**Kick-off: driverless lifting transport robot**

We need a driverless robot that carries assembly fixtures between workstations and sets them to working height. The customer is a start-up that rents automation to small assembly plants. Three pilot sites are waiting, so the first robots must be with operators this season. After that we build 60 a year.

**Load**
- 300 kg. Fixtures are 1.8 x 0.8 m and stand on two flat lengthwise runners along their long edges.
- Their centre of mass may lie 100 mm off the middle, lengthwise and crosswise at once.
- Load surface at most 1.0 m high when down; at least 350 mm of lift, done in 20 s.

**Space and floor**
- At most 2.3 x 1.1 m, turning on the spot within a 2.7 m circle.
- 180 mm of toe room under the load surface on the loading side.
- 1.1 m/s, 5% ramps, humps and hollows of 10 mm, damp-mopped floors.
- Empty mass at most 350 kg. Empty, it must not tip when someone leans on one end with 600 N.

**Duty**
- An eight-hour shift, driving about a third of it. The sites have 48 V charging docks with contacts at floor level.

**People**
- ISO 3691-4 applies.
- A stop button within 0.6 m of any point on the load surface's edge.
- 25 mm finger gaps between moving parts.

**Service**
- One technician changes the battery, lifting no more than 25 kg.
- A dead robot can be pushed away by hand.

**Cost and making**
- Parts and labour at most €25,000 per robot.
- The maker is a sheet-metal and machine shop. Tooling is capped at €5,000, and two fitters must finish five robots a month.

---

## What the load does to the machine

I allow 320 kg for the robot, so 620 kg moves. A stop at 0.6 m/s² takes 620 × 0.6 = 372 N. Down a 5% ramp it takes 304 N more, 676 N in all. A stop twice as hard would take 1048 N there, a friction of 0.39 under the drive wheels' 2.7 kN, and dusty floors may give little more. From 1.26 m/s the gentler stop runs 1.26² / (2 × 0.6) = 1.32 m, 0.66 m farther, so the scanners' fields are set that much longer.

Toe room asks for a load surface that overhangs one side. I set the frame 105 mm off the base's centreline, and the load may lie another 100 mm out. The lift therefore sees 300 kg at 205 mm from its own line.

## Turning in 2.7 m

With one steered wheel and a fixed axle 430 mm behind the middle, the far corner swings at √(1470² + 580²) = 1580 mm, a 3.2 m circle. Two driven wheels on the middle axis turn the robot about its centre: √(1040² + 580²) = 1191 mm, or 2.4 m. Four casters stand at x ±430, y ±250.

## Keeping the drive wheels loaded

Six wheels on a rigid chassis would leave the drive wheels hanging over a hollow. Two cures are open.

- **Sprung drive wheels.** At a friction of 0.25 they need 676 / 0.25 = 2704 N of wheel load, most of it from springs. The empty robot weighs 3139 N, so 435 N stays on the casters. A lean of 435 × 430 / 610 = 307 N on an end then starts to tip it, short of the 600 N asked.
- **Linked rockers.** On each side two arms pivot at x ±240, each with a caster at its outer end. A short link joins their inner ends over the drive axle. The levers of 240 and 190 mm give the drive wheels about 190 / 430 = 44% of any load, some 2.7 kN laden; it varies a little as the casters trail. The 676 N then asks a friction of 0.25.

I take the rockers. The arms swing ±2.3°. The wheel moves 9.6 mm one way and the casters 7.6 mm the other, so the floor may be 17 mm out of line.

The arms are 20 mm S355 plate. Their weakest section is the neck beside the caster, 28 mm deep. With the load in its worst corner and a hump under one caster, that caster carries up to 2.1 kN. Trailing outward, it makes 2100 × 135 / 2700 = 105 MPa.

## Drive torque

| | Needed per wheel | Available |
|---|---|---|
| Laden stop, level | 372 × 0.08 / 2 = 15 Nm | 44 Nm rated |
| With 5% slope | 676 × 0.08 / 2 = 27 Nm | 44 rated, 110 peak |
| Wheel load, worst side | 1.9 kN | gearbox bearings, 5 kN |

A 750 W motor gives 2.4 Nm at 3000 rpm; × 20 × 0.92 makes 44 Nm. On 160 mm wheels, 150 rpm is 1.26 m/s. The gearbox carries the wheel on its own bearings, which saves the cost of an axle and its housing.

## Lifting an off-centre load

- **A scissor lift** would fit, but its arms close on each other along their whole length, where people work.
- **One telescopic column** of the 3 kN, 500 Nm class fails twice. Load and frame weigh 3.4 kN, and a lean on an end makes 600 × 1.04 = 624 Nm.
- **Two such columns, 580 mm apart**, share the work. With the load at its worst corner, the nearer one carries about 2.2 kN and 430 Nm.

They are bought complete. Each turn of the screws lifts 8 mm, so 150 rpm gives 20 mm/s. The screws lock themselves.

## The frame people touch

A 5 mm steel plate of 2080 x 950 mm weighs 78 kg before stiffening, and would take the robot past 350 kg. Eight stainless tubes, 40 x 40 x 3, weigh about 31 kg and leave room for cables along their inner faces. The runners rest on the cross tubes at x ±420. A far runner puts 1.14 kN on one of them, 345 mm beyond the spine tube: 1140 × 345 / 4850 = 81 MPa.

On bare tubes friction alone would hold the fixture. Four tongues of 10 mm plate, welded on the long rails, therefore stand 2 mm beyond the runners' ends. A stop on the ramp pushes with 300 × (0.6 + 0.49) = 327 N. If the power fails, the motors' brakes hold back with 800 N, and the fixture pushes with 300 × 800 / 620 = 387 N. One tongue can take it all, 60 mm in from its weld: 387 × 60 / 1500 = 15 MPa. Four hand screws in the cross tubes stand 2 mm off the runners' outer sides. The two on the loading side are taken out to let a fixture past, and go back before the robot drives.

An 8 mm aluminium head plate joins frame and columns. Its holes are slotted over one column, so that the two don't bind.

Six stop boxes hang under the frame, at the corners and the middles of the long sides. Two more buttons sit in the base covers. Safety scanners at two diagonal corners look out through a slot round the base.

## Pieces and how they are made

At 60 a year and €5,000 of tooling, moulds and castings are out. Laser-cut plate with tabs locates itself for welding.

| Pieces | Material | Process | What it asks of the shape |
|---|---|---|---|
| Chassis walls, floors | S235, mostly 5 mm | laser, bend, weld | tabs and slots; pivots reamed in line afterwards |
| Rocker arms | S355, 20 mm | laser, weld, bore | flat outline; gearbox seat bored after welding |
| Wheel core | cast iron bar | turn, drill | rim and pilot in one chucking |
| Pivot pins | 420 stainless | turn, mill, grind | plain 20 mm shaft with a keeper slot |
| Skirts, covers | DC01, 2 mm | laser, bend or roll | one bend radius, R30 corners |
| Lids | 5052, 3 mm | laser | split, to slide off past the columns |
| Light band | opal acrylic, 5 mm | laser, hot bend | constant strip |
| Column feet, head plate | 6061 | laser, drill; feet also milled | flat |
| Load frame | 304 tube | saw, drill, TIG | mitred corners, no paint |
| Runner stops | 304, 10 mm | laser, TIG | flat tongue, rounded corners |
| Slide rails | acetal | laser, mill | ramped ends |

Bought: motors, gearboxes, treads, casters, columns, scanners, battery, controls and cable chain.

## Power, cables and water

The 48 V, 40 Ah battery slides out at one end, and the power electronics are a drawer at the other. All leads between drawer and chassis part at one docking connector.

Mop water can reach the motors' well, which is open to the floor. The motors are sealed, and a bulkhead with a membrane entry plate closes each tunnel. Each motor lead crosses the well in one free bow that gives with the rocker. Four cables reach the frame through a chain that hangs to one side of the columns.

## Building and servicing

1. Weld the chassis, ream its pivots, coat it.
2. Fit rails, dock socket and scanners; bolt down the deck.
3. Build each side's arms, wheel and motor on the bench, raise them in and push in the pins.
4. Bolt on the columns; fit covers, housing and chain post.
5. Lower on the finished frame and hang the chain.
6. Fit controls, drawer and battery; close hatches and lids.

Battery and drawer slide out 220 mm to travel stops; with two stops unscrewed they come right out. A screw under a plug in each lid lifts that side's drive wheel 17 mm off the floor for pushing.

## Check against the brief

The model below still lacks three changes named here: the lowered contacts, a wider gap between the cable chain and its post, and switches at two hand screws. They hold up the release.

| Target | Verdict |
|---|---|
| 300 kg, 100 mm off both ways | met at rest, by calculation: 430 of 500 Nm, 2.2 of 3 kN per column; stops with the lift raised to be tested |
| Fixture 1.8 x 0.8 m | met: frame 2080 x 950 mm |
| Height, lift | met: 886 mm when down, 400 mm of lift |
| 350 mm in 20 s | met: 17.5 s |
| 2.3 x 1.1 m; 2.7 m circle | met: 2.08 x 0.954 m over the control knob; 2.4 m |
| Toe room 180 mm | met: 214 mm at the base's stop button |
| 1.1 m/s | met with the lift down: 1.26 m/s; 0.3 m/s with it raised |
| 5% ramp | to be tested on dusty floors: a stop at 0.6 m/s² asks a friction of (372 + 304) / 2700 = 0.25 |
| 10 mm humps | wheel travel met: 17 mm; climbing them laden to be tested |
| Damp floors | to be tested |
| 350 kg | not shown: the 320 kg is an allowance, only 30 kg under the limit; the pieces' masses have to be added up, and the first robot weighed |
| 600 N lean | met: about 260 kg rest on the pivots, centred some 15 mm toward the battery, and hold 260 × 9.81 × 225 / 800 = 717 N at that end; the arms and casters hanging from the far end, 18 kg, add 18 × 9.81 × 480 / 800 = 106 N |
| Eight hours | to be tested: 1920 Wh allows 240 W on average without charging |
| 48 V docks | **missed**: the contacts' lowest point is 22 mm above the floor, where the docks' contacts lie; the shoe must lower them by that and their spring travel once docked, and its room under the drawer has to be worked out |
| ISO 3691-4 | to be tested |
| Stop within 0.6 m | met: about 0.51 m |
| 25 mm finger gap | **missed** at the cable chain: as the lift comes down, the links close to 4 mm from their post, so the chain's fixed end must stand 21 mm farther off it. Met at the columns: they pass the housing between them at 27.5 mm; one that reached to their feet would leave 5.5 mm |
| Battery change | met: 22 kg |
| Pushing when dead | to be tested: the drive wheels lift clear, but the pushing force isn't known |
| €25,000 | not costed; bought columns, wheel gearboxes with bearings and tool-free sheet work serve it |
| €5,000 tooling | not costed; only jigs and a bending form are needed |
| Five a month | to be tested |
| First robots this season | open: the missing changes must be drawn, and the suppliers asked for delivery times |

For the finger gap, the lift moves only with both scanner fields clear, or while a button is held.

Other trade-offs: on a twisted floor one caster can hang light, though the drive wheels keep their share. Beyond about 800 N on an end the chassis nods 2.3° onto rubber buffers. Nothing tells the robot whether the loading side's two hand screws are back in; without them, friction alone holds the fixture on that side. That stays open: a switch at each must keep the robot from driving until the screw is in.

design.py (build123d, millimetres) builds the pieces and their assembly, and ends with product, the parts list, where each made piece names the folder of its shop programs. Its other words: bodies: what moves as one, the first standing still; joins: how the copies of a body hold; joints: a tree, each at 0 in the pose drawn; stops: copies that meet at the end of a range; loops: pins that close a linkage; couples: gears, screws, belts and cables; rolls: how it runs on the floor; cables: drawn only; order: each copy with the way it comes from, and how far; show: about six seconds of the product at work; along: threaded on before the wire is fixed; carries: the load of its use; yearly: how many are made in a year; spec: the ratings, loads, sizes and flows of such a product; drives: what moves each axis; tools: tool points with their payload. Part 1 of 4:

FILE: design.py
"""Driverless lifting transport robot: a differential-drive base, two three-stage columns and an open load frame."""

import math
from functools import cache

from build123d import *


# ---------------------------------------------------------------- sizes
# X runs along the base and Y across it. Heights are from the floor.

# Base and covers
base_x, base_y, corner_r = 550, 360, 30  # half length, half width
skirt_z, slot_z0, slot_z1, band_z, deck_top = 30, 177, 213, 305, 328
sheet, lid_t, band_t = 2, 3, 5
lid_top = deck_top + lid_t
seam_x, seam = 460, 2
skirt_screw_z, skirt_lip_z = 195, 207
skirt_screw_x, skirt_screw_y = (212, 306, 400), (85, 210)
cover_screw_z, cover_lip_z = 317, 326
cover_screw_x, cover_screw_y = (130, 390), (-200, 0, 200)
side_lip_x, end_lip_y = 412, (-286, 222)
recess_y, recess_z, recess_back = 165, 50, 506
hatch_x, hatch_lean, hatch_h, knob_up = 530, 9, 128, 107
hatch_tab_y, hatch_tab_w = 110, 20
knockout_z, knockout_slit = (227, 283), 2
side_knockouts, end_knockouts = ((-220, -115), (115, 220)), ((-282, -80), (80, 170))
button_z, button_hole, bracket_h = 256, 22.3, 56
stop_x, stop_window, stop_bracket = -313, 64, (31, 40, 48)  # bracket: half crown, depth, screw; the button stands proud by more than its travel
control_x, control_window, control_pitch, control_bracket = 300, 124, 40, (64, 58, 82)
lid_screws, lid_gap = ((420, 40), (430, 205), (157.5, 250)), 0.5
lid_split, lid_seal = 2, 3  # a sponge strip is squeezed between the lid's halves
strip_in, strip_l, strip_h, strip_port = 20, (900, 600), 4, (-440, 312)  # light strips, behind the band
antenna_at = (-410, 100)

# Chassis
core_x, core_y, wall = 470, 288, 5
niche_y, niche_x = 228, 420  # the core's corner is cut off behind each scanner
belly_z, tunnel_y, tunnel_x0, tunnel_x1 = 35, 140, 65, 500
floor_top, inner_y, bulkhead_x = belly_z + wall, tunnel_y + wall, tunnel_x0 + wall
bay_x, plate_t, deck_t, deck_gap = 150, 8, 10, 2
bay_t, wall_z, step_x, step_z = 4, 131, 330, 164  # each bay's floor steps up over its caster
deck_z = deck_top - deck_t
arch_x, arch_z, motor_notch = 145, 180, (55, 240)
tab_w, tab_play = 40, 0.2
floor_tab_x, bay_tab_x, low_tab_z, high_tab_z = (200, 400), (250, 380), 160, 235
lug_half, lug_z, caster_arch = 45, 50, (333, 150)  # the side wall reaches down to each pivot, and rises over each caster
wall_window, side_window, end_window, entry_window = (195, 430, 185, 290), (232, 368, 222, 300), (-120, 120, 222, 298), (-115, 115, 174, 294)
notch_y, drive_notch, bay_notch, post_land = 170, (135, 150), (180, 385), 315  # the deck is open over the drives and the bays
drain = (58, 120)  # what gets in round the housing and the columns runs off here, through the motors' well to the floor
block_w, block_h = 25, 40  # deck posts
block_x, block_y = (bay_x + wall + block_w / 2, core_x - wall - block_w / 2), inner_y + block_w / 2
rail_x, rail_y, rail_t, rail_w, rail_start = (130, 410), 120, 12, 36, 85
ramp_l, ramp_angle = 20, 10  # each rail ends in a ramp that starts below the sill
nose_y, stop_screw, stop_pin, stop_pin_hole = 168, (156, 68), (156, 88), 6.2  # the inner wall's end is bent outward, and carries a travel stop
stop_toe, stop_leg = (116, 44, 59), (141, 164, 100)  # toe: tip, underside, top; leg: both edges, top
shoulder_x, runner_y, lead_in = 280, 113, (25, 10)  # battery and drawer are narrower ahead of the shoulders that meet the travel stops
bar_w, bar_x, bar_play = 10, (116, 450), 1.5  # hold-down bars
clamp_t, clamp_w, clamp_step_z, clamp_top, battery_screw = 5, 60, 125, 167, (18, 72)
charge_x, charge_screws, charge_port, charge_port_x = 165, (135, 230), 26, 101
bay_at, bay_pitch = (255, 214), (120, 70)

# Scanners: each hangs head down from a bracket, on three levelling screws
scanner_at, scanner_z = (485, 297), 250
scanner_d, scanner_h, scanner_screw_r = 104, 41, 34  # its body
scanner_sockets = (220, 238)  # heights of the system plug and the Ethernet plug
mount_z, mount_top, mount_w, mount_screw = 256, 300, 60, (18, 289)  # the bracket
leveller_d, leveller_l, leveller_af = 12, 27, 10  # M12 x 1, hollow

# Casters
caster_at, caster_trail, caster_d, caster_w, caster_gap = (430, 250), 40, 100, 30, 20
caster_h, caster_pitch, caster_plate_t = 123, (80, 105), 6

# Drive units
wheel_d, wheel_w, track = 160, 50, 620
axle_z, wheel_y = wheel_d / 2, (track - wheel_w) / 2
core_d, dish_d, web_t, web_bore, pilot_l = 130, 112, 8, 32, 3
output_d, output_circle, dowel_d = 63, 50, 6  # ISO 9409-1-50-7-M6
wheel_pin_d, wheel_pin_l, wheel_pin_head = 4, 6, (7, 2.5, 3.7)  # DIN 6321 C: its shank; its head's length, and the diamond's half diagonals
gearbox_d, gearbox_l, gearbox_nose, drive_ratio = 80, 115, 76, 20  # its nose carries the wheel, and reaches into it
gearbox_flange, gearbox_screw, motor_screw_r = (60, 44, 10), (50, 25), 45  # flange: half length, half height, thickness
motor_l, shaft_l, brake_l, encoder_l = 108, 35, 26, 20
coupling_d, coupling_w, coupling_z, coupling_slit = 42, 16, -19, 1.5  # the gearbox's clamping hub, for the motor's shaft
coupling_screw, key_port = (14, 6), (10, 33, 6)  # screw: aside, and its seat below the axis; port: diameter, its spot face below the axis, the plug's grip
encoder_outlet, outlet_h, socket_l = 20, 50, 8  # the encoder's flying lead: aside, and above the axle
socket_box, socket_back, socket_pitch = (50, 41, 70, 50), 23, 38  # box: half width, underside, top, depth
sensor_plug = (12, 14, 28)  # M12 x 1: thread, body, length
motor_plug, column_plug = (40, 46, 38, 45), (23, 26, 26, 35)  # angled M40 x 1.5 and M23 x 1: thread, body, height and reach of the tail
motor_plug_turn = 20  # both drives' plugs are turned away from the drawer, so that each lead lies in one wide bow

# Rockers: on each side two arms, each with a caster at its outer end, are linked over the drive wheel, so that all three wheels share any load
pivot_x, arm_t, arm_h, rock = 240, 20, 56, 2.3
arm_mid, arm_swell = caster_at[1], (60, 76)  # it grows deeper toward the pivot: over this length, to this depth
arm_y = arm_mid - arm_t / 2
output_y, motor_y = arm_y + gearbox_nose, arm_y + gearbox_nose - gearbox_l
arm_heel, arm_throat, arm_chin = 319, (334, 92), (372, 106)  # the lower edge passes round the swivelling caster
arm_nape, arm_crown, arm_tip = (337, 119), 150, (478, 138)  # the upper edge passes under the bay's floor
collar, collar_root = (64, 50), 100  # the drive arm, round the gearbox: half length, half height
idler_knee, idler_neck, eye_r = (116, 140), (52, 72), 18  # where the idler arm's two edges start to rise, and end
caster_pad = (85, 55, 65)  # from the swivel: inward, outward, to each side
pin_d, hub_d, hub_l, pivot_bush = 20, 36, 114, (23, 21.5, 30, 1.5)  # ISO 3547 bush: outside, length, flange, its thickness
boss_d, boss_t, pivot_mid = 44, 10, (inner_y + core_y - wall) / 2
pin_fit, pin_y, pin_l, pin_slot, pin_thread_l = pin_d - 0.04, tunnel_y + 1, 158, (6, 4), 16  # slot: width, depth
keeper_l, keeper_h, keeper_pitch = 76, 20, 60
link_z, link_l, link_w, link_bearing, link_washer = 148, 50, 34, (12, 22, 10, 7, 18), (24, 13, 2.5)  # GE 12: bore, outside, both rings' widths, ball
link_y, link_lead_in, nose_top = arm_y - link_washer[2] - link_bearing[2] / 2, link_bearing[1] + 1, link_z + link_l + eye_r
buffer_d, buffer_t, buffer_gap, bridge_t, bridge_y, bridge_slot = 40, 5, 9, 10, 228, (28, 14)
bridge_z = nose_top + wall + buffer_t + buffer_gap
jack_x, jack_l, jack_port = 36, 70, 30  # the screw that carries the buffers, and lifts a drive wheel off the floor
jack_z = bridge_z + bridge_t + buffer_gap + buffer_t + wall

# Columns, bought complete: the 163 mm three-stage size of the catalogues
column_x, stroke, undertravel = 290, 400, 4
tube_wall, lip_t = 5, 4
inner_w, middle_w, outer_w = 129, 146, 163
inner_cut, middle_cut, outer_cut = 12, 12, 6  # corner chamfers
inner_fill, middle_fill, outer_fill = 20, 17, 16.5  # the corners, inside
foot_l, foot_w, foot_t, foot_screw = 172, 224, 15, (55, 93)
inner_z, middle_z, outer_z = deck_top + foot_t, 423, 466
top_z, end_t, cap_t, end_screw = 818, 20, 17, 50  # each end plate has four M10
cap_z = top_z - undertravel / 2 - cap_t
inner_top = cap_z - undertravel / 2
pad_w, pad_t, pad_h, shoe_h = 90, 3.48, 36, 55
pad_screws = (31, 43, 332)  # above the mouth of the middle tube, and twice above that of the outer
column_sockets, socket_bosses, socket_z = ((10, -49), (20, 25)), (30, 18), deck_top - 2  # motor and limit switch
column_well = (68, 66)  # the deck's opening for the plugs lies wholly under the foot's gasket
gasket, gasket_t, channel_y, channel_h = (84, 77), 3, 78, 2  # foam, squeezed by a third in the foot's channel
lead, solid_d, hollow_d, hollow_bore, driver_af, nut_d, nut_l = 4, 16, 34, 24, 40, 54, 55
column_bearing, lift_motor_d, lift_motor, lift_ratio = (30, 55, 13), 80, (25, 75, 42), 20  # lengths of brake, motor and gear

# Between the columns
hood_x, hood_top, hood_y1, hood_lean = 181, 473, 85, 11  # its ends leave room for a finger beside the moving columns
hood_screw_x, hood_screw_z = 135, 363
tray_lip_z, tray_screw, tray_port, tray_port_d, lift_box_x, lift_box_pitch = 377, (170, 92), (-130, -38), 44, 50, 220
post_x, post_w, post_d, post_t, post_top, post_screw = -211.5, 52, 26, 3, 765, (-228, 38)
post_z, post_foot = deck_top + plate_t, (-309, -197, -236, -113)
riser_at, riser_d, riser_lanes, strip_port_d, stop_port_d = (-285, -186), 32, (-8, 0, 8), 10, 16
chain_y, chain_w, chain_h, chain_pitch, chain_bend, chain_z = -186, 50, 35, 50, 36, 697
chain_legs, chain_base, chain_screws = (5, 4), 21.5, (24, 42)  # links in each leg; the end pieces' base and screws
chain_lanes, chain_lead_d = (-9, -3, 3, 9), 5.5  # four cables side by side
post_loop, post_ties = 22, (405, 505, 560, 655)  # the cables' bend over the post, and the ties that hold them behind it
hanger_t, hanger_r = 6, 8
chain_heads = [-90] * chain_legs[0] + [-90 + chain_bend * k for k in range(1, 5)] + [90] * chain_legs[1]
chain_pins = [(post_x + chain_base, chain_z)]
for head in chain_heads:
    chain_pins.append((chain_pins[-1][0] + chain_pitch * math.cos(math.radians(head)), chain_pins[-1][1] + chain_pitch * math.sin(math.radians(head))))
hanger_x, hanger_y, hanger_z, hanger_screws = chain_pins[-1][0] - chain_base, (-215, -105), 659, ((-35, -116), (-35, -143))

# Load frame
frame_l, frame_w, frame_y, frame_z = 2080, 950, 105, 846  # it stands off centre, toward +Y
tube, tube_t, tube_r = 40, 3, 4
cross_x, spine_y = 420, 140
fixture_x, fixture_y, fixture_gap = 900, 400, 2  # half length, half width, and its play to each stop
runner_stop, side_stop = (30, 105, 10), (24, 10, 16)  # tongue: width, length, thickness; hand screw: head, its height, thread
rail_holes, rail_hole_d, vent_in = (-200, 200, 290, 315), 12, 32
head_z = frame_z - plate_t
head_y, head_shoulder, head_neck = 155, 340, 115
head_screws = ((90, spine_y), (310, spine_y), (cross_x, 80))
corner_in, corner_half, corner_tab, corner_flange, corner_screw = 148, 134, 23, (130, 30), (122, 16)
side_in, side_half, side_wing, side_tab, side_flange, side_screw = 138, 75, (180, -88), 30, (68, 134), (45, -118)
guard_t, guard_h, guard_drop, guard_wave, guard_r, guard_corner = 3, 94, 10, (20, 62), 4, 8
guard_port_x, guard_port_z, guard_port_d = 88, -40, 16
trim_t, trim_out, trim_in = 7, 3, 7
box_w, box_h, box_base, box_d, box_z, box_screw, gland_in = 80, 76, 30, 67, -54, 26, 17
pendant_x, pendant_l, pendant_w, pendant_h, pendant_ear, pendant_pitch = -302, 135, 68, 56, 76, 42
pendant_front, pendant_lid, box_panel, relief = 8, 22, (27, 7, 6), 0.8  # the panel in a stop box's lid: half width, and its margins behind and in front
pendant_gland = (-30, -pendant_h / 2)
tie_x, tie_y, tie_eye = (545, 775), 185, 7

# Electrics
battery_l, battery_w, battery_h = 395, 276, 120
battery_step, battery_plug = (80, -48, 65), (-435, -93)  # its socket lies in a step, behind the hatch
battery_ports = ((-455, -60), (-455, -126))  # its management board's M12 sockets: CAN, and the contact that permits charging
battery_handle, drawer_handle = (80, 88, 95), (70, 64, 76)  # middle, pitch, height above the floor
handle_d, handle_out = 10, 36
panel_x, panel_y, panel_t, panel_lip_z = (116, 460), 138, 4, 88
panel_z, drawer_h = floor_top + rail_t, 70  # with their leads the units pass under the hatch's ledge
dock_x, dock_w, dock_z, dock_nose, dock_l, dock_screws, dock_pitch = 112, 208, 62, 15, 22, (118, (75, 113)), 224
amplifier_at, amplifier_pitch = (214, 62), 140
converter_x, converter_pitch = 324, 204
contactor_at, charge_contactor_x, contactor_pitch = (384, 48), 228, 72
precharge_at, precharge_pitch = (195, -109), 76
chopper_at, chopper_pitch = (205, 114), 110
breaker_at, breaker_pitch = (437, 55), 62
# Where each lead passes the bulkheads: y, z and diameter. The drives' leads pass only the one behind the drawer.
through_leads = {"battery plus": (-63, 205, 7), "battery minus": (-52, 205, 7), "lift supply": (-38, 205, 10), "lift CAN": (5, 205, 5), "switch supply": (-74, 225, 5),
                 "computer CAN": (56, 225, 5), "computer supply": (68, 225, 5), "stop button": (60, 259, 5), "scanner": (36, 259, 5), "loop out": (24, 259, 5.5),
                 "safety data": (0, 259, 5), "scan data": (-12, scanner_sockets[1], 5), "lowered": (25, 270, 4), "loop back": (12, 270, 5.5), "lift STO": (-27, 270, 5), "column": (49, 282, 9),
                 "pendant": (-60, 280, 5.5), "charge permit": (-5, 191, 4)}
drive_leads = {f"{hand} {what}": (s * y, z, d) for hand, s in (("left", 1), ("right", -1)) for what, (y, z, d) in (("motor", (16, 185, 12)), ("feedback", (84, 205, 6)), ("speed", (106, 225, 6)))}
motor_run_x, motor_terminal = 122, (106, 96)  # behind the bulkhead each motor lead runs outward, and down onto the dock
unit_h, computer_h, switch_h = 90, 70, 45
board_l, board_w, board_t, board_lift = 134, 84, 1.6, 10
board_supply, board_inputs, board_strips = (40, 30), (-40, 30), (40, -30)  # its terminals

# Standard parts
ear_t = 4  # the mounting ears of bought units
unit_washer = (9, 4.3, 0.8)  # it keeps each screw's tip inside the drawer, clear of the rails
press = 0.03  # seats for pins and ball joints are reamed so much under size
sink = {5: 13.2, 8: 18, 10: 22.6}  # countersinks for ISO 10642
clinch = {4: (5.4, 7.9, 2), 6: (8.7, 11, 4)}  # self-clinching nuts: hole, body, height
rivet_nut = {5: (7, 8, 12), 6: (9, 10, 14.5)}  # countersunk rivet nuts: hole, head, length
coarse = {4: 0.7, 5: 0.8, 6: 1, 8: 1.25, 10: 1.5, 12: 1.75}
clear = {4: 4.5, 5: 5.5, 6: 6.6, 8: 9, 10: 11, 12: 13.5}
cap_head = {4: 7, 5: 8.5, 6: 10, 8: 13, 10: 16, 12: 18}
button_head = {4: 7.6, 5: 9.5, 6: 10.5, 8: 14, 10: 17.5}
key_af = {4: 2.5, 5: 3, 6: 4, 8: 5, 10: 6, 12: 9}

# ---------------------------------------------------------------- features
CUT = Mode.SUBTRACT
UP, DOWN, FORE, AFT, LEFT, RIGHT = (0, 0, 1), (0, 0, -1), (1, 0, 0), (-1, 0, 0), (0, 1, 0), (0, -1, 0)
STANDING = (Align.CENTER, Align.CENTER, Align.MIN)


def plan(z):
    """Sketch plane (x, y) at height z; it extrudes upward."""
    return Plane.XY.offset(z)


def across(x):
    """Sketch plane (y, z) at x; it extrudes toward +X."""
    return Plane.YZ.offset(x)


def along(y):
    """Sketch plane (x, z) at y; it extrudes toward -Y."""
    return Plane.XZ.offset(-y)


def both(values):
    return [s * v for v in values for s in (-1, 1)]


def four(x, y):
    return [(x, y), (-x, y), (-x, -y), (x, -y)]


def ring(r, count, start=0):
    return [(r * math.cos(a), r * math.sin(a)) for k in range(count) for a in [math.radians(start + 360 * k / count)]]


def outline(points, r=0):
    """A sketch through the corners (u, v) or (u, v, radius)."""
    corners = []
    for before, here, after in zip(points[-1:] + points[:-1], points, points[1:] + points[:1]):
        p, radius = Vector(*here[:2]), here[2] if len(here) > 2 else r
        a, b = (Vector(*before[:2]) - p).normalized(), (Vector(*after[:2]) - p).normalized()
        half = math.acos(max(-1, min(1, a.dot(b)))) / 2
        reach = radius / math.tan(half)
        corners.append((p + a * reach, p + (a + b).normalized() * (radius / math.sin(half) - radius) if radius else None, p + b * reach))
    with BuildSketch() as shape:
        with BuildLine():
            for (start, middle, end), following in zip(corners, corners[1:] + corners[:1]):
                if middle is not None:
                    ThreePointArc(start, middle, end)
                if (following[0] - end).length > 1e-6:
                    Line(end, following[0])
        make_face()
    return shape.sketch


def window(u0, u1, v0, v1, r=0):
    return outline([(u0, v0), (u1, v0), (u1, v1), (u0, v1)], r)


def octagon(width, cut):
    h = width / 2
    return [(h, cut - h), (h, h - cut), (h - cut, h), (cut - h, h), (-h, h - cut), (-h, cut - h), (cut - h, -h), (h - cut, -h)]


def hexagon(af):
    return outline(ring(af / math.sqrt(3), 6))


def bent(line, t, r):
    """The section of a sheet t thick that follows the centre line, with inside radius r."""
    points = [Vector(*p) for p in line]
    ways = [(b - a).normalized() for a, b in zip(points, points[1:])]
    sides = {1: [], -1: []}
    for p, a, b in zip(points, ways[:1] + ways, ways + ways[-1:]):
        turn = a.cross(b).Z
        mitre = Vector(-(a.Y + b.Y), a.X + b.X) * (t / 2 / (1 + a.dot(b)))
        for s, side in sides.items():
            q = p + mitre * s
            side.append((q.X, q.Y, 0 if abs(turn) < 1e-9 else r if turn * s > 0 else r + t))
    return outline(sides[-1] + sides[1][::-1])


def pad(sketch, plane, depth, mode=Mode.ADD):
    extrude(plane * sketch, amount=depth, dir=plane.z_dir, mode=mode)


def block(x0, x1, y0, y1, z0, z1, mode=Mode.ADD):
    with Locations(((x0 + x1) / 2, (y0 + y1) / 2, (z0 + z1) / 2)):
        Box(abs(x1 - x0), abs(y1 - y0), abs(z1 - z0), mode=mode)


def rounds(d, spots, plane, depth, mode=Mode.ADD):
    """Round bosses from the plane; a negative depth goes behind it."""
    with Locations(*[plane.offset(min(depth, 0)) * Pos(*spot) for spot in spots]):
        Cylinder(d / 2, abs(depth), align=STANDING, mode=mode)


def holes(d, spots, plane, depth):
    rounds(d, spots, plane, depth, CUT)


def boss(d, z0, z1, mode=Mode.ADD):
    rounds(d, [(0, 0)], plan(z0), z1 - z0, mode)


def tapped(d, spots, plane, depth):
    """Blind threads, drilled three pitches deeper."""
    holes(d, spots, plane, depth)
    holes(round(d - coarse[d] + 0.01, 1), spots, plane, depth + math.copysign(3 * coarse[d], depth))


def sunk(top_d, d, spots, plane):
    """90 degree countersinks and lead-ins, in a face that looks along the plane's normal."""
    depth = (top_d - d) / 2
    with Locations(*[plane.offset(-depth) * Pos(*spot) for spot in spots]):
        Cone(d / 2, top_d / 2, depth, align=STANDING, mode=CUT)


def rivet_holes(thread, spots, plane, depth):
    """Holes for rivet nuts, in a face that looks along the plane's normal."""
    hole, head, _ = rivet_nut[thread]
    holes(hole, spots, plane, -depth)
    sunk(head, hole, spots, plane)


def turned(profile, mode=Mode.ADD):
    """Revolves corners (diameter, z) or (diameter, z, radius) about Z."""
    revolve(Plane.XZ * outline([(p[0] / 2, *p[1:]) for p in profile]), Axis.Z, mode=mode)


def slots(spots, u, v, plane, depth):
    """Slots for tabs of u by v, with their play."""
    for a, b in spots:
        pad(window(a - u / 2 - tab_play, a + u / 2 + tab_play, b - v / 2 - tab_play, b + v / 2 + tab_play), plane, depth, CUT)


def knockouts(spans, plane):
    """Blanked openings for options: slit all round, and held by a bridge above and below."""
    z0, z1 = knockout_z
    for u0, u1 in spans:
        middle, s = (u0 + u1) / 2, knockout_slit
        for edge, way in ((u0, 1), (u1, -1)):
            end, inside = middle - way * s, edge + way * s
            pad(outline([(end, z0), (edge, z0, 2 * s), (edge, z1, 2 * s), (end, z1), (end, z1 - s), (inside, z1 - s, s), (inside, z0 + s, s), (end, z0 + s)]), plane, sheet, CUT)


# ---------------------------------------------------------------- chassis
# Walls and covers share the base's datum and are drawn for the +X end or the +Y side; the second copy is turned half round.
niche = Plane(((core_x - wall / 2 + niche_y) / 2 + wall / 2 / math.sqrt(2),) * 2 + (0,), x_dir=(-1, 1, 0), z_dir=(1, 1, 0))
scanner_u, _, scanner_back = niche.to_local_coords(Vector(*scanner_at, 0))
cover_holes_x, skirt_holes_x, skirt_holes_y = both(cover_screw_x), both(skirt_screw_x), both(skirt_screw_y)
bay_holes = [(bay_at[0] + x, bay_at[1] + y) for x, y in four(bay_pitch[0] / 2, bay_pitch[1] / 2)]
caster_holes = four(caster_pitch[0] / 2, caster_pitch[1] / 2)
rail_holes_xy = [(x, y) for y in both([rail_y]) for x in rail_x]
shoe_holes = [(x, 0) for x in charge_screws]
bay_tabs = [(bay_tab_x[0], wall_z - bay_t / 2), (bay_tab_x[1], step_z - bay_t / 2)]
pivots = [(x, axle_z) for x in both([pivot_x])]
keeper_z = axle_z - pin_d / 2 + pin_slot[1] - keeper_h / 2
keeper_holes = [(x + u, keeper_z) for x, _ in pivots for u in both([keeper_pitch / 2])]
mount_holes, leveller_spots = [(scanner_u + u, mount_screw[1]) for u in both([mount_screw[0]])], ring(scanner_screw_r, 3)
dock_holes = [(y, z) for y in both([dock_screws[0]]) for z in dock_screws[1]]
block_spots = [p for x in block_x for p in four(x, block_y)]
lid_holes = [p for spot in lid_screws for p in four(*spot)]
post_holes = [(post_screw[0], chain_y + y) for y in both([post_screw[1]])]


def make_inner_wall():
    end, face, middle, flat = core_x - wall, along(inner_y), tunnel_y + wall / 2, tunnel_x1 - 3 * wall
    half = [(motor_notch[0], motor_notch[1], 10), (motor_notch[0], belly_z), (flat, belly_z), (flat, step_z), (end, step_z),
            (end, high_tab_z - tab_w / 2), (core_x, high_tab_z - tab_w / 2), (core_x, high_tab_z + tab_w / 2), (end, high_tab_z + tab_w / 2), (end, deck_z)]
    with BuildPart() as part:
        pad(outline(half + [(-p[0], *p[1:]) for p in half[::-1]]), face, wall)
        x0, x1, z0, z1 = wall_window
        for s in (-1, 1):
            pad(bent([(s * flat, middle), (s * (tunnel_x1 - wall / 2), middle), (s * (tunnel_x1 - wall / 2), nose_y)], wall, wall), plan(belly_z), step_z - belly_z)
            holes(6, [stop_screw], across(s * tunnel_x1), -s * wall)
            holes(dowel_d - press, [stop_pin], across(s * tunnel_x1), -s * wall)
            pad(window(s * x0, s * x1, z0, z1, 15), face, wall, CUT)
            slots([(s * x, z) for x, z in bay_tabs], tab_w, bay_t, face, wall)
        slots([(x, belly_z + wall / 2) for x in both(floor_tab_x)], tab_w, wall, face, wall)
        slots([(x, z) for x in both([bay_x + wall / 2]) for z in (low_tab_z, high_tab_z)], wall, tab_w, face, wall)
        holes(pin_d, pivots, face, wall)  # H7, in line with the side wall's
    return part.part


def make_side_wall():
    face, low, (rise_x, rise_z) = along(core_y), wall_z - bay_t, caster_arch
    half = [(arch_x, arch_z, 10), (arch_x, low, 10), (pivot_x - lug_half, lug_z, 10), (pivot_x + lug_half, lug_z, 10), (rise_x, low, 10), (rise_x, rise_z, 10)]
    with BuildPart() as part:
        pad(outline([(-x, z, r) for x, z, r in half[::-1]] + half + [(niche_x, rise_z), (niche_x, deck_top), (wall - core_x, deck_top), (wall - core_x, rise_z)]), face, wall)
        slots([(x, high_tab_z) for x in both([bay_x + wall / 2])], wall, tab_w, face, wall)
        slots([(s * x, z) for s in (-1, 1) for x, z in bay_tabs], tab_w, bay_t, face, wall)
        slots([(0, bridge_z + bridge_t / 2)], tab_w, bridge_t, face, wall)
        holes(pin_d, pivots, face, wall)  # H7
        holes(5, keeper_holes, face, wall)
        holes(5, [(x, skirt_screw_z) for x in skirt_holes_x], face, wall)
        holes(5, [(x, cover_screw_z) for x in cover_holes_x], face, wall)
        holes(5, [(stop_x + x, button_z) for x in both([stop_bracket[2]])] + [(control_x + x, button_z) for x in both([control_bracket[2]])], face, wall)
        holes(stop_port_d, [(stop_x, button_z)], face, wall)  # cable way
        holes(strip_port_d, [strip_port], face, wall)  # cable way
        pad(window(*side_window, 8), face, wall, CUT)  # for the buttons' leads, and to take out the unit behind
    return part.part


def make_end_wall():
    middle, face = core_x - wall / 2, across(core_x - wall)
    reach = core_y - wall - niche_y - wall / 2 / math.sqrt(2)
    with BuildPart() as part:
        pad(bent([(middle, -core_y), (middle, niche_y), (middle - reach, niche_y + reach)], wall, wall), plan(step_z), deck_top - step_z)
        pad(window(-tunnel_y, tunnel_y, step_z, arch_z), face, wall, CUT)  # the way in for the battery or the electrical plate
        slots([(y, high_tab_z) for y in both([tunnel_y + wall / 2])], wall, tab_w, face, wall)
        pad(window(*end_window, 15), face, wall, CUT)
        holes(5, [(y, skirt_screw_z) for y in skirt_holes_y], face, wall)
        holes(5, [(y, cover_screw_z) for y in cover_screw_y], face, wall)
        holes(6, mount_holes, niche, -wall)
        pad(window(scanner_u - 11, scanner_u + 11, min(scanner_sockets) - 11, max(scanner_sockets) + 11, 10), niche.offset(-wall), wall, CUT)  # for the scanner's plugs
    return part.part


def make_bay_wall():
    face, outer = across(-wall / 2), core_y - wall
    with BuildPart() as part:
        pad(window(inner_y, outer, wall_z - bay_t, deck_z), face, wall)
        for y, z in ((tunnel_y, low_tab_z), (tunnel_y, high_tab_z), (outer, high_tab_z)):
            pad(window(y, y + wall, z - tab_w / 2, z + tab_w / 2), face, wall)
    return part.part


def make_tunnel_floor():  # its inner end is bent up to the deck: a bulkhead between the electrics and the open well of the motors
    face, middle = plan(belly_z), belly_z + wall / 2
    with BuildPart() as part:
        pad(bent([(tunnel_x1, middle), (tunnel_x0 + wall / 2, middle), (tunnel_x0 + wall / 2, deck_z - 1)], wall, wall), along(tunnel_y), 2 * tunnel_y)
        for x in floor_tab_x:
            pad(window(x - tab_w / 2, x + tab_w / 2, -inner_y, inner_y), face, wall)
        holes(5, rail_holes_xy + shoe_holes, face, wall)
        slots([(core_x + clamp_t / 2, 0)], clamp_t, tab_w, face, wall)  # for the hatch bracket
        holes(charge_port, [(charge_port_x, 0)], face, wall)
        pad(window(*entry_window, 8), across(tunnel_x0), wall, CUT)
        holes(5, dock_holes, across(tunnel_x0), wall)
    return part.part


def make_hold_down_bar():  # keeps the battery or the drawer from tipping as it is drawn out
    h, (x0, x1) = bar_w / 2, bar_x
    with BuildPart() as part:
        pad(outline([(x0, -h), (x1 - h, -h), (x1 + h, h), (x0, h)]), along(h), bar_w)
    return part.part


def make_bay_floor():  # y = 0 midway between its walls
    half, (low, high) = pivot_mid - inner_y, (z for _, z in bay_tabs)
    with BuildPart() as part:
        pad(bent([(bay_x + wall, low), (step_x - bay_t / 2, low), (step_x - bay_t / 2, high), (core_x, high)], bay_t, bay_t), along(half), 2 * half)
        for x, z in bay_tabs:
            pad(window(x - tab_w / 2, x + tab_w / 2, -half - wall, half + wall), plan(z - bay_t / 2), bay_t)
        holes(4, [(x, y - pivot_mid) for x, y in bay_holes], plan(wall_z), -bay_t)
    return part.part


def make_stop_bridge():  # the idler arm's buffers meet it from below and above
    l, w = bridge_slot
    with BuildPart() as part:
        pad(window(-bay_x, bay_x, bridge_y, core_y - wall), plan(0), bridge_t)
        pad(window(-tab_w / 2, tab_w / 2, bridge_y, core_y), plan(0), bridge_t)
        pad(window(-jack_x - l / 2, -jack_x + l / 2, arm_mid - w / 2, arm_mid + w / 2, w / 2), plan(0), bridge_t, CUT)
    return part.part


def make_pivot_boss():
    with BuildPart() as part:
        boss(boss_d, 0, boss_t)
        boss(pin_d, 0, boss_t, CUT)  # H7
    return part.part


def make_deck_post():
    with BuildPart() as part:
        Box(block_w, block_w, block_h, align=STANDING)
        tapped(8, [(0, 0)], plan(block_h), -16)
    return part.part


def make_deck():
    x, y, cut = core_x - wall - deck_gap, core_y - wall - deck_gap, 58
    near, far = bay_notch
    with BuildPart() as part:
        pad(outline([(x, -y), (x, y - cut), (x - cut, y), (-x, y), (-x, cut - y), (cut - x, -y)], 5), plan(0), deck_t)
        for a, b in four(1, 1):
            start = post_land if a < 0 and b < 0 else near  # the chain post stands over the fourth bay
            pad(window(a * start, a * far, b * notch_y, b * base_y, 10), plan(0), deck_t, CUT)
        for s in (-1, 1):
            pad(window(-drive_notch[0], drive_notch[0], s * drive_notch[1], s * base_y, 10), plan(0), deck_t, CUT)
            pad(window(s * column_x - column_well[0], s * column_x + column_well[0], -column_well[1], column_well[1], 10), plan(0), deck_t, CUT)
        pad(window(-drain[0], drain[0], -drain[1], drain[1], 10), plan(0), deck_t, CUT)
        holes(tray_port_d, [tray_port], plan(0), deck_t)
        holes(clear[8], block_spots, plan(0), deck_t)
        sunk(sink[8], clear[8], block_spots, plan(deck_t))
        holes(10, [(c + u, v) for c in both([column_x]) for u, v in four(*foot_screw)], plan(0), deck_t)
        holes(6, post_holes, plan(0), deck_t)
        holes(5, lid_holes + four(*tray_screw), plan(0), deck_t)
        holes(riser_d, [riser_at], plan(0), deck_t)
        holes(26, [antenna_at], plan(0), deck_t)
    return part.part


# ---------------------------------------------------------------- covers
skin_x, skin_y, side_end = base_x - sheet / 2, base_y - sheet / 2, seam_x - seam / 2
wrap_line = [(seam_x + seam / 2, -skin_y), (skin_x, -skin_y), (skin_x, skin_y), (seam_x + seam / 2, skin_y)]
hatch_plane = Plane((hatch_x, 0, recess_z), x_dir=LEFT, z_dir=(math.cos(math.radians(hatch_lean)), 0, math.sin(math.radians(hatch_lean))))
scanner_clear, body_clear, skirt_return = 46, 56, 12  # round the scanner's window and its body; the side skirt's lower flange


def hatch_back(z):
    return hatch_x - (z - recess_z) * math.tan(math.radians(hatch_lean))


def make_side_skirt():
    hem, ledge, lip = skirt_z + sheet / 2, slot_z0 - sheet / 2, core_y + sheet / 2
    with BuildPart() as part:
        pad(bent([(base_y - skirt_return, hem), (skin_y, hem), (skin_y, ledge), (core_y + 2 * sheet, ledge)], sheet, sheet), across(-side_end), 2 * side_end)
        pad(bent([(core_y + 10, ledge), (lip, ledge), (lip, skirt_lip_z)], sheet, sheet), across(-side_lip_x), 2 * side_lip_x)
        pad(window(scanner_at[0] - scanner_clear, seam_x, core_y, scanner_at[1] + scanner_clear), plan(slot_z0 - sheet), sheet, CUT)
        holes(clear[5], [(x, skirt_screw_z) for x in skirt_holes_x], along(core_y + sheet), sheet)
    return part.part


def make_end_skirt():
    relief = 2 * sheet
    with BuildPart() as part:
        pad(bent(wrap_line, sheet, corner_r - sheet), plan(skirt_z), slot_z0 - skirt_z)
        block(base_x - sheet, base_x, -recess_y - relief, recess_y + relief, recess_z, slot_z0, CUT)
        for s in (-1, 1):
            pad(bent([(skin_x, s * (recess_y + 10)), (skin_x, s * (recess_y + sheet / 2)), (recess_back, s * (recess_y + sheet / 2))], sheet, sheet), plan(recess_z + sheet), slot_z0 - 2 * sheet - recess_z - 0.5)
            block(base_x - sheet, base_x, s * recess_y, s * (recess_y + relief + 1.5), recess_z, recess_z + sheet, CUT)  # bend relief
    return part.part


def make_hatch_sill():
    with BuildPart() as part:
        pad(window(hatch_x - 10, base_x - sheet, -recess_y - 8, recess_y + 8), plan(0), sheet)
        slots([(hatch_x + 1.5, y) for y in both([hatch_tab_y])], 3.2, hatch_tab_w, plan(0), sheet)
    return part.part


def shelf(z, lip_top):
    """The plate that closes an end cover, with the lip that is screwed to the end wall."""
    x, y, back, start = base_x - sheet, base_y - sheet, core_x + 2 * sheet, seam_x + seam / 2
    pad(outline([(start, -y), (x, -y, corner_r - sheet), (x, y, corner_r - sheet), (start, y), (start, core_y + 2 * sheet), (back, core_y + 2 * sheet), (back, -core_y - sheet), (start, -core_y - sheet)]), plan(z), sheet)
    pad(bent([(core_x + 10, z + sheet / 2), (core_x + sheet / 2, z + sheet / 2), (core_x + sheet / 2, lip_top)], sheet, sheet), along(end_lip_y[1]), end_lip_y[1] - end_lip_y[0])


def scanner_notch(room, z):
    """It is open toward the robot's middle, so that the cover slides on past the scanner."""
    x, y = scanner_at
    pad(outline([(seam_x, y - room), (x + room, y - room, room), (x + room, y + room, room), (seam_x, y + room)]), plan(z), sheet, CUT)


def make_skirt_ledge():
    z = slot_z0 - sheet
    with BuildPart() as part:
        shelf(z, skirt_lip_z)
        block(hatch_back(slot_z0) - 0.4, base_x, -recess_y, recess_y, z, slot_z0, CUT)
        scanner_notch(scanner_clear, z)
        holes(clear[5], [(v, skirt_screw_z) for v in skirt_holes_y], across(core_x), sheet)
    return part.part


def make_hatch():
    with BuildPart() as part:
        pad(outline([(1 - recess_y, 0), (recess_y - 1, 0), (recess_y - 1, hatch_h, 2), (1 - recess_y, hatch_h, 2)]), plan(0), sheet)
        for u in both([hatch_tab_y]):
            pad(outline([(u - hatch_tab_w / 2, 0), (u - hatch_tab_w / 2, -6, 2), (u + hatch_tab_w / 2, -6, 2), (u + hatch_tab_w / 2, 0)]), plan(0), sheet)
        holes(clear[6], [(0, knob_up)], plan(0), sheet)
    return part.part


def make_hatch_bracket():  # its tab stands in the floor and holds the battery or the electrical plate in; it carries the knob's nut
    back, behind = core_x + clamp_t / 2, clamp_t / 2 / math.cos(math.radians(hatch_lean))
    with BuildPart() as part:
        pad(bent([(back, floor_top), (back, clamp_step_z), (hatch_back(clamp_step_z) - behind, clamp_step_z), (hatch_back(clamp_top) - behind, clamp_top)], clamp_t, clamp_t), along(clamp_w / 2), clamp_w)
        pad(outline([(-tab_w / 2, belly_z, 2), (tab_w / 2, belly_z, 2), (tab_w / 2, floor_top), (-tab_w / 2, floor_top)]), across(core_x), clamp_t)
        holes(clear[6], [(y, battery_screw[1]) for y in both([battery_screw[0]])], across(core_x), clamp_t)
        holes(clinch[6][0], [(0, knob_up)], hatch_plane, -clamp_t)
    return part.part


def make_travel_stop():  # its toe stands in the way of the battery's or the drawer's shoulder; its screw lies beside them, and faces the hatch
    (tip, low, high), (near, far, top), face = stop_toe, stop_leg, across(-wall / 2)
    with BuildPart() as part:
        pad(outline([(tip, low), (far, low), (far, top), (near, top), (near, high), (tip, high)], 3), face, wall)
        holes(clear[6], [stop_screw], face, wall)
        holes(stop_pin_hole, [stop_pin], face, wall)
    return part.part


def side_cover(windows):
    low, high, lip, face = slot_z1 + sheet / 2, band_z - sheet / 2, core_y + sheet / 2, along(base_y)
    pad(bent([(core_y + 2 * sheet, low), (skin_y, low), (skin_y, high), (core_y + 2 * sheet, high)], sheet, sheet), across(-side_end), 2 * side_end)
    pad(bent([(core_y + 10, high), (lip, high), (lip, cover_lip_z)], sheet, sheet), across(-side_lip_x), 2 * side_lip_x)
    pad(window(scanner_at[0] - body_clear, seam_x, core_y, scanner_at[1] + body_clear - 6), plan(slot_z1), sheet, CUT)
    holes(clear[5], [(x, cover_screw_z) for x in cover_holes_x], along(core_y + sheet), sheet)
    knockouts(side_knockouts, face)
    for x, width in windows:
        pad(window(x - width / 2, x + width / 2, button_z - bracket_h / 2 + 1, button_z + bracket_h / 2 - 1, 4), face, sheet, CUT)


def make_side_cover():
    with BuildPart() as part:
        side_cover([(stop_x, stop_window)])
    return part.part


def make_control_cover():
    with BuildPart() as part:
        side_cover([(stop_x, stop_window), (control_x, control_window)])
    return part.part


def make_end_cover():
    with BuildPart() as part:
        pad(bent(wrap_line, sheet, corner_r - sheet), plan(slot_z1), band_z - slot_z1)
        knockouts(end_knockouts, across(base_x - sheet))
    return part.part


def make_cover_shelf():
    low = band_z - sheet
    with BuildPart() as part:
        shelf(0, cover_lip_z - low)
        holes(clear[5], [(y, cover_screw_z - low) for y in cover_screw_y], across(core_x), sheet)
    return part.part


def make_scanner_shelf():
    with BuildPart() as part:
        shelf(0, cover_lip_z - band_z + sheet)
        scanner_notch(body_clear, 0)
    return part.part


def hat(sizes, buttons):
    crown, depth, screw = sizes
    half = [(crown, depth - sheet / 2), (crown, sheet / 2), (screw + 10, sheet / 2)]
    pad(bent([(-u, w) for u, w in half[::-1]] + half, sheet, sheet), along(bracket_h / 2), bracket_h)
    holes(button_hole, [(u, 0) for u in buttons], plan(depth - sheet), sheet)  # IEC 60947-5-1 panel hole
    holes(clear[5], [(u, 0) for u in both([screw])], plan(0), sheet)


def make_stop_bracket():
    with BuildPart() as part:
        hat(stop_bracket, [0])
    return part.part


def make_control_bracket():
    with BuildPart() as part:
        hat(control_bracket, [-control_pitch, 0, control_pitch])
    return part.part


def make_light_band():
    x, y = base_x - band_t / 2, base_y - band_t / 2
    with BuildPart() as part:
        pad(bent([(x, lid_gap / 2), (x, y), (-x, y), (-x, lid_gap / 2)], band_t, corner_r - band_t), plan(0), deck_top - band_z - lid_gap)
    return part.part


def lid_half(s):  # with its half of the light band it lifts and slides off sideways, past the columns
    x, y, split = column_x + foot_l / 2 + 1, s * (foot_w / 2 + 1), s * lid_split / 2
    half = [(x, y, 6), (x, split), (base_x, split), (base_x, s * base_y, corner_r)]
    pad(outline(half + [(-p[0], *p[1:]) for p in half[::-1]]), plan(0), lid_t)
    holes(clear[5], [p for p in lid_holes if s * p[1] > 0], plan(0), lid_t)
    holes(jack_port, [(-s * jack_x, s * arm_mid)], plan(0), lid_t)  # a socket spanner reaches the jack screw


def make_lid_seal():  # drawn at its free thickness, on the far half's edge
    with BuildPart() as part:
        pad(window(column_x + foot_l / 2 + 1, base_x, -lid_seal / 2, lid_seal / 2), plan(0), lid_t)
    return part.part


def make_far_lid():
    with BuildPart() as part:
        lid_half(1)
        holes(12.5, [antenna_at], plan(0), lid_t)
    return part.part


def make_near_lid():
    with BuildPart() as part:
        lid_half(-1)
        pad(window(post_foot[0] - 1, post_foot[1] + 1, post_foot[2] - 1, 0, 6), plan(0), lid_t, CUT)
    return part.part


# ---------------------------------------------------------------- rockers
# The arms share the base's X and Z, with the caster at +X; y = 0 in the middle of the plate.
arm_face, arm_low, arm_high = along(arm_t / 2), axle_z - arm_h / 2, axle_z + arm_h / 2
caster_end = [(pivot_x - arm_swell[0], arm_low, 60), (pivot_x, axle_z - arm_swell[1] / 2, 60), (arm_heel, arm_low, 12), (*arm_throat, 20), (*arm_chin, 10),
              (arm_chin[0], caster_h + plate_t), (arm_tip[0], caster_h + plate_t), (*arm_tip, 3), (arm_nape[0], arm_crown, 10), (*arm_nape, 14),
              (pivot_x, axle_z + arm_swell[1] / 2, 60), (pivot_x - arm_swell[0], arm_high, 60)]
gearbox_holes, hub_hole = four(*gearbox_screw), hub_d + 2 * tab_play
slot_at = core_y + wall / 2 - pin_y  # along the pin


def sleeve(d, bore, length):
    with BuildPart() as part:
        boss(d, 0, length)
        boss(bore, 0, length, CUT)
    return part.part


def make_drive_blank():
    x, low, high, eye = collar[0], axle_z - collar[1], axle_z + collar[1], link_z + eye_r
    with BuildPart() as part:
        pad(outline([(-x, low, 12), (x, low, 20), (collar_root, arm_low, 30), *caster_end, (collar_root, arm_high, 30), (x, high, 20),
                     (eye_r, high, 10), (eye_r, eye, eye_r), (-eye_r, eye, eye_r), (-eye_r, high, 10), (-x, high, 12)]), arm_face, arm_t)
        holes(hub_hole, pivots[1:], arm_face, arm_t)
        holes(gearbox_d - 10, [(0, axle_z)], arm_face, arm_t)
    return part.part


def make_drive_arm():
    with BuildPart() as part:
        add(make_drive_blank())
        holes(gearbox_d, [(0, axle_z)], arm_face, arm_t)  # H7, for the gearbox's pilot
        sunk(gearbox_d + 1, gearbox_d, [(0, axle_z)], along(-arm_t / 2))
        holes(8, [(x, axle_z + z) for x, z in gearbox_holes], arm_face, arm_t)
        holes(link_bearing[0], [(0, link_z)], arm_face, arm_t)
    return part.part


def make_idler_arm():  # its nose reaches over the gearbox
    chin = nose_top - 2 * eye_r
    with BuildPart() as part:
        pad(outline([(-eye_r, nose_top, eye_r), (-eye_r, chin, eye_r), (idler_neck[0], chin, 12), (idler_knee[0], arm_low, 30), *caster_end,
                     (idler_knee[1], arm_high, 20), (idler_neck[1], nose_top, 12)]), arm_face, arm_t)
        holes(hub_hole, pivots[1:], arm_face, arm_t)
        holes(link_bearing[0], [(0, link_z + link_l)], arm_face, arm_t)
        holes(10, [(jack_x, 0)], plan(chin), 2 * eye_r)
    return part.part


def make_caster_pad():  # its fork straddles the arm's neck; x = 0 on the swivel
    (inward, outward, y), neck = caster_pad, arm_t / 2 + tab_play
    with BuildPart() as part:
        pad(outline([(outward, -y, 10), (outward, y, 10), (-outward, y, 10), (-inward, 2 * arm_t, 5), (-inward, neck), (arm_chin[0] - caster_at[0], neck),
                     (arm_chin[0] - caster_at[0], -neck), (-inward, -neck), (-inward, -2 * arm_t, 5), (-outward, -y, 10)]), plan(0), plate_t)
        holes(8, caster_holes, plan(0), plate_t)
    return part.part

def make_rocker_hub():
    bore = pivot_bush[0]
    with BuildPart() as part:
        boss(hub_d, -hub_l / 2, hub_l / 2)
        boss(bore, -hub_l / 2, hub_l / 2, CUT)  # H7, for the bushes
        for way in (UP, DOWN):
            sunk(bore + 2, bore, [(0, 0)], Plane((0, 0, 0), x_dir=FORE, z_dir=way).offset(hub_l / 2))
    return part.part


def make_pivot_bush():  # 0.05 tight in its bore
    d, bore, (_, length, flange, t) = pivot_bush[0] + 0.05, pin_d + 0.05, pivot_bush
    with BuildPart() as part:
        turned([(bore, t - length), (d - 0.6, t - length), (d, t - length + 0.8), (d, 0), (flange, 0), (flange, t), (bore + 1, t), (bore, t - 0.5)])
    return part.part


def make_pivot_pin():  # ground to f7; the keeper stands in its slot, and a screw in its end draws it out
    d, (w, depth) = pin_fit, pin_slot
    with BuildPart() as part:
        turned([(0, 0), (d - 2, 0), (d, 1), (d, pin_l - 1), (d - 2, pin_l), (0, pin_l)])
        block(-pin_d, pin_d, -pin_d, depth - pin_d / 2, slot_at - w / 2, slot_at + w / 2, CUT)
        tapped(8, [(0, 0)], plan(pin_l), -pin_thread_l)
    return part.part


def make_pin_keeper():
    with BuildPart() as part:
        pad(window(-keeper_l / 2, keeper_l / 2, 0.2 - keeper_h / 2, keeper_h / 2 - 0.2, 3), plan(0), wall)
        holes(clear[5], [(x, 0) for x in both([keeper_pitch / 2])], plan(0), wall)
    return part.part


def make_rocker_link():
    r = link_w / 2
    with BuildPart() as part:
        pad(window(-r, r, -r, link_l + r, r), plan(-plate_t / 2), plate_t)
        holes(link_bearing[1] - press, [(0, 0), (0, link_l)], plan(-plate_t / 2), plate_t)
        sunk(link_lead_in, link_bearing[1] - press, [(0, 0), (0, link_l)], plan(plate_t / 2))
    return part.part


def make_link_ball():
    bore, _, width, _, ball = link_bearing
    with BuildPart() as part:
        Sphere(ball / 2)
        boss(ball + 1, -width / 2, width / 2, Mode.INTERSECT)
        boss(bore, -width / 2, width / 2, CUT)
    return part.part


def make_link_race():
    _, d, _, width, ball = link_bearing
    with BuildPart() as part:
        boss(d, -width / 2, width / 2)
        Sphere(ball / 2 + 0.03, mode=CUT)
    return part.part


def make_buffer():  # it grips the jack screw
    return sleeve(buffer_d, 9.6, buffer_t)


def make_buffer_washer():
    return sleeve(buffer_d, clear[10], wall)


# ---------------------------------------------------------------- drive units
# Z runs outward along the axle and Y upward.
motor_holes = ring(motor_screw_r, 4, 45)
dowel_spot, *wheel_holes = ring(output_circle / 2, 8)
motor_socket, encoder_sockets = [(0, -socket_back)], [(x, -socket_back) for x in both([socket_pitch])]
gearbox_back, planet_z, output_bearing_z = gearbox_nose - gearbox_l, 18, 38  # the motor's face; where the two planetary stages meet; where the wheel's bearings begin
coupling_z0, coupling_z1, coupling_spot = coupling_z - coupling_w / 2, coupling_z + coupling_w / 2, [(coupling_screw[0], coupling_z)]
screw_seat, port_face = along(-coupling_screw[1]), along(-key_port[1])
web_z = output_y - wheel_y
core_rim, core_dish = [(core_d - 2, 0), (core_d, 1), (core_d, wheel_w - 1), (core_d - 2, wheel_w)], [(dish_d, wheel_w), (dish_d, web_z + web_t), (web_bore, web_z + web_t)]
core_cup = [(dish_d, 0), (dish_d, web_z - pilot_l), (output_d + 1.04, web_z - pilot_l), (output_d + 0.04, web_z - pilot_l + 0.5), (output_d + 0.04, web_z), (web_bore, web_z)]


def make_wheel_core():  # its web sits on the gearbox's flange, ISO 9409-1-50-7-M6
    with BuildPart() as part:
        turned(core_rim + core_dish + core_cup[::-1])
        holes(clear[6], wheel_holes, plan(web_z), web_t)
        holes(wheel_pin_d, [dowel_spot], plan(web_z), web_t)  # H7, for the pin's shank
    return part.part


def make_wheel_pin():  # its head slides into the flange, and is relieved toward the axle, so that the pilot alone centres the wheel
    head, seat, (length, x, y) = dowel_d - 0.01, wheel_pin_d + 0.01, wheel_pin_head  # g6 and n6
    with BuildPart() as part:
        turned([(0, -length), (head - 1, -length), (head, 1.2 - length), (head, 0), (seat, 0), (seat, wheel_pin_l - 0.5), (seat - 1, wheel_pin_l), (0, wheel_pin_l)])
        for s in (-1, 1):
            pad(outline([(s * x, 0), (0, y), (s * dowel_d, y), (s * dowel_d, -y), (0, -y)]), plan(-length), length, CUT)
    return part.part


def make_tyre():
    with BuildPart() as part:
        turned([(core_d + 0.1, 0), (wheel_d, 0, 6), (wheel_d, wheel_w, 6), (core_d + 0.1, wheel_w)])
    return part.part


def gearbox_carrier(play, mode=Mode.ADD):
    """The output's planet carrier, its two taper roller bearings as one ring, and its flange."""
    low, high = output_bearing_z, gearbox_nose - 20
    turned([(0, planet_z - play), (56 + play, planet_z - play), (56 + play, low - play), (68 + play, low - play), (68 + play, high + play),
            (output_d + play, high + play), (output_d + play, gearbox_nose - 0.5), (output_d - 1, gearbox_nose), (0, gearbox_nose)], mode)


def make_gearbox_case():
    (x, y, t), pilot, tip = gearbox_flange, gearbox_d - 0.03, gearbox_nose - 2 * pilot_l
    with BuildPart() as part:
        turned([(0, gearbox_back), (pilot, gearbox_back), (pilot, arm_t), (gearbox_d - 2, arm_t + 1), (gearbox_d - 2, tip - 1), (gearbox_d - 4, tip), (0, tip)])
        pad(window(-x, x, -y, y, 8), plan(-t), t)
        pad(window(-40, 40, -40, 40, 6), plan(gearbox_back), 12)
        gearbox_carrier(0.1, CUT)
        boss(36, gearbox_back, planet_z, CUT)
        boss(70, gearbox_back, gearbox_back + 3, CUT)
        boss(coupling_d + 2, gearbox_back, coupling_z1 + 1, CUT)
        holes(key_port[0], coupling_spot, along(0), gearbox_d / 2)  # the driver's way to the coupling screw
        holes(key_port[0] + 5, coupling_spot, port_face, gearbox_d / 2)
        holes(clear[8], gearbox_holes, plan(0), -t)
        holes(5, motor_holes, plan(gearbox_back), 12)
    return part.part


def make_gearbox_output():
    with BuildPart() as part:
        gearbox_carrier(0)
        boss(12.4, planet_z, output_bearing_z - 2, CUT)
        holes(6, wheel_holes, plan(gearbox_nose), -14)
        holes(dowel_d, [dowel_spot], plan(gearbox_nose), -8)  # H7, for the wheel's pin
    return part.part


def make_gearbox_input():  # its clamping hub and the first stage
    with BuildPart() as part:
        boss(coupling_d, coupling_z0, coupling_z1)
        boss(35.9, coupling_z1, planet_z - 0.5)
        boss(12, planet_z - 0.5, output_bearing_z - 3)  # sun pinion
        boss(19, gearbox_back, gearbox_back + shaft_l + 1, CUT)  # F7, drawn shut on the shaft
        sunk(21, 19, [(0, 0)], Plane((0, 0, coupling_z0), z_dir=DOWN))
        block(0, coupling_d, -coupling_slit / 2, coupling_slit / 2, coupling_z0, coupling_z1, CUT)
        block(-coupling_d / 4, coupling_d, -coupling_d, coupling_d, coupling_z1, coupling_z1 + coupling_slit, CUT)  # it frees the two jaws
        holes(5, coupling_spot, along(0), -coupling_d / 2)
        holes(clear[5], coupling_spot, along(0), coupling_d / 2)
        holes(key_port[0], coupling_spot, screw_seat, coupling_d / 2)
    return part.part


def make_drive_stator():  # 80 mm servo flange: 70 pilot, 90 bolt circle
    with BuildPart() as part:
        pad(window(-40, 40, -40, 40, 6), plan(-10), 10)
        boss(69.96, 0, 3)
        boss(78, -motor_l, -10)
        block(-20, 20, 30, socket_box[1], -socket_box[3], 0)  # seat of the socket box
        boss(48, 14 - motor_l, -18, CUT)
        boss(19.1, -18, 3, CUT)
        boss(12.1, -motor_l, 14 - motor_l, CUT)
        holes(clear[5], motor_holes, plan(0), -10)
    return part.part


def make_drive_rotor():
    with BuildPart() as part:
        boss(47, 14.2 - motor_l, -18.2)
        boss(19, -19, shaft_l)
        boss(12, 4 - motor_l - brake_l - encoder_l, 15 - motor_l)
    return part.part


def make_plug(thread, d, length):
    with BuildPart() as part:
        turned([(0, -socket_l), (thread, -socket_l), (thread, 0), (d, 0), (d, 0.4 * length), (d - 2, 0.4 * length), (d - 2, 0.75 * length), (0.6 * d, length), (0, length)])
    return part.part


def make_angled_plug(thread, d, height, reach):  # its tail points toward -Y
    with BuildPart() as part:
        turned([(0, -socket_l), (thread, -socket_l), (thread, 0), (d, 0), (d, height / 2), (d - 4, height / 2), (d - 4, height + 0.45 * d, 5), (0, height + 0.45 * d)])
        rounds(0.6 * d, [(0, height)], along(0), reach)
    return part.part


def make_socket_box():  # on the motor, with its sockets upward
    half, low, top, depth = socket_box
    with BuildPart() as part:
        pad(window(-half, half, low, top, 3), plan(-depth), depth)
        holes(motor_plug[0], motor_socket, along(top), socket_l + 1)
        holes(sensor_plug[0], encoder_sockets, along(top), socket_l + 1)
    return part.part


def make_drive_brake():
    return sleeve(76, 12.4, brake_l)


def make_drive_encoder():
    with BuildPart() as part:
        boss(60, 0, encoder_l)
        block(-encoder_outlet - 7, -encoder_outlet + 13, 10, outlet_h + 7, 2, encoder_l)  # outlet of its lead
        boss(12.4, 3, encoder_l, CUT)
    return part.part


# ---------------------------------------------------------------- casters
def make_caster_plate():
    low = caster_h - caster_plate_t
    with BuildPart() as part:
        pad(window(-55, 55, -68, 68, 10), plan(low), caster_plate_t)
        turned([(0, low), (0, low - 10), (60, low - 10), (60, low - 5), (40, low - 5), (40, low)])
        holes(clear[8], caster_holes, plan(low), caster_plate_t)
    return part.part


def make_caster_fork():
    low, web = caster_h - caster_plate_t, caster_gap - 1
    with BuildPart() as part:
        turned([(0, low - 15), (84, low - 15, 3), (84, low - 1, 3), (40.2, low - 1), (40.2, low - 4.9), (60.2, low - 4.9), (60.2, low - 10.1), (0, low - 10.1)])
        pad(outline([(-30, low - 13), (caster_trail - 10, caster_d / 2 - 22, 18), (caster_trail + 26, caster_d / 2 - 14, 18), (38, low - 13)]), along(web / 2), web)
        holes(20.1, [(caster_trail, caster_d / 2)], along(web / 2), web)
    return part.part


def make_caster_wheels():
    near, far = caster_gap / 2, caster_gap / 2 + caster_w
    half = [(20, near), (caster_d, near, 6), (caster_d, far, 6), (72, far), (66, far - 4), (36, far - 4), (32, far), (0, far)]
    with BuildPart() as part:
        turned(half + [(p[0], -p[1], *p[2:]) for p in half[::-1]])
    return part.part


# ---------------------------------------------------------------- electrics in the base
panel_holes = {"Drive amplifier": [(amplifier_at[0] + x, y) for y in both([amplifier_at[1]]) for x in both([amplifier_pitch / 2])],
               "Converter": [(converter_x, y) for y in both([converter_pitch / 2])],
               "Contactor": [(contactor_at[0], c + y) for c in both([contactor_at[1]]) for y in both([contactor_pitch / 2])],
               "Charge contactor": [(charge_contactor_x + x, 0) for x in both([contactor_pitch / 2])],
               "Precharge unit": [(precharge_at[0] + x, precharge_at[1]) for x in both([precharge_pitch / 2])],
               "Brake chopper": [(chopper_at[0] + x, chopper_at[1]) for x in both([chopper_pitch / 2])],
               "Dock plug": [(dock_x + dock_l / 2, y) for y in both([dock_pitch / 2])],
               "Breaker": [(breaker_at[0], c + y) for c in both([breaker_at[1]]) for y in both([breaker_pitch / 2])]}
panel_spots = [p for spots in panel_holes.values() for p in spots]
handle_spots = [(drawer_handle[0] + y, drawer_handle[2]) for y in both([drawer_handle[1] / 2])]
battery_sockets = [(x + core_x, y) for x, y in battery_ports]


def make_rail_blank():
    with BuildPart() as part:
        pad(window(rail_start, tunnel_x1, -rail_w / 2, rail_w / 2, 5), plan(0), rail_t)
    return part.part


def make_slide_rail():
    spots, knee, drop = [(x, 0) for x in rail_x], tunnel_x1 - ramp_l, ramp_l * math.tan(math.radians(ramp_angle))
    with BuildPart() as part:
        add(make_rail_blank())
        pad(outline([(knee, rail_t), (tunnel_x1, rail_t - drop), (tunnel_x1, rail_t)]), along(rail_w / 2), rail_w, CUT)
        holes(clear[5], spots, plan(0), rail_t)
        sunk(sink[5], clear[5], spots, plan(rail_t))
    return part.part


def make_electrical_plate():  # a drawer: it slides out through the hatch, and all its leads part at the dock
    middle, front, (tail, nose), lip_y = panel_t / 2, core_x - panel_t / 2, panel_x, handle_spots[1][0] + 8
    half = [(tail, panel_y - lead_in[1], 3), (tail + lead_in[0], panel_y, 3), (shoulder_x, panel_y, 2), (shoulder_x, runner_y, 2), (nose, runner_y, 2)]
    with BuildPart() as part:
        pad(outline(half + [(x, -y, r) for x, y, r in half[::-1]]), plan(0), panel_t)
        pad(bent([(nose - 10, middle), (front, middle), (front, panel_lip_z - panel_z)], panel_t, panel_t), along(lip_y), lip_y + clamp_w / 2)
        holes(clinch[6][0], [(y, battery_screw[1] - panel_z) for y in both([battery_screw[0]])], across(core_x), -panel_t)
        holes(clear[5], [(y, z - panel_z) for y, z in handle_spots], across(core_x), -panel_t)
        holes(4, panel_spots, plan(0), panel_t)
    return part.part
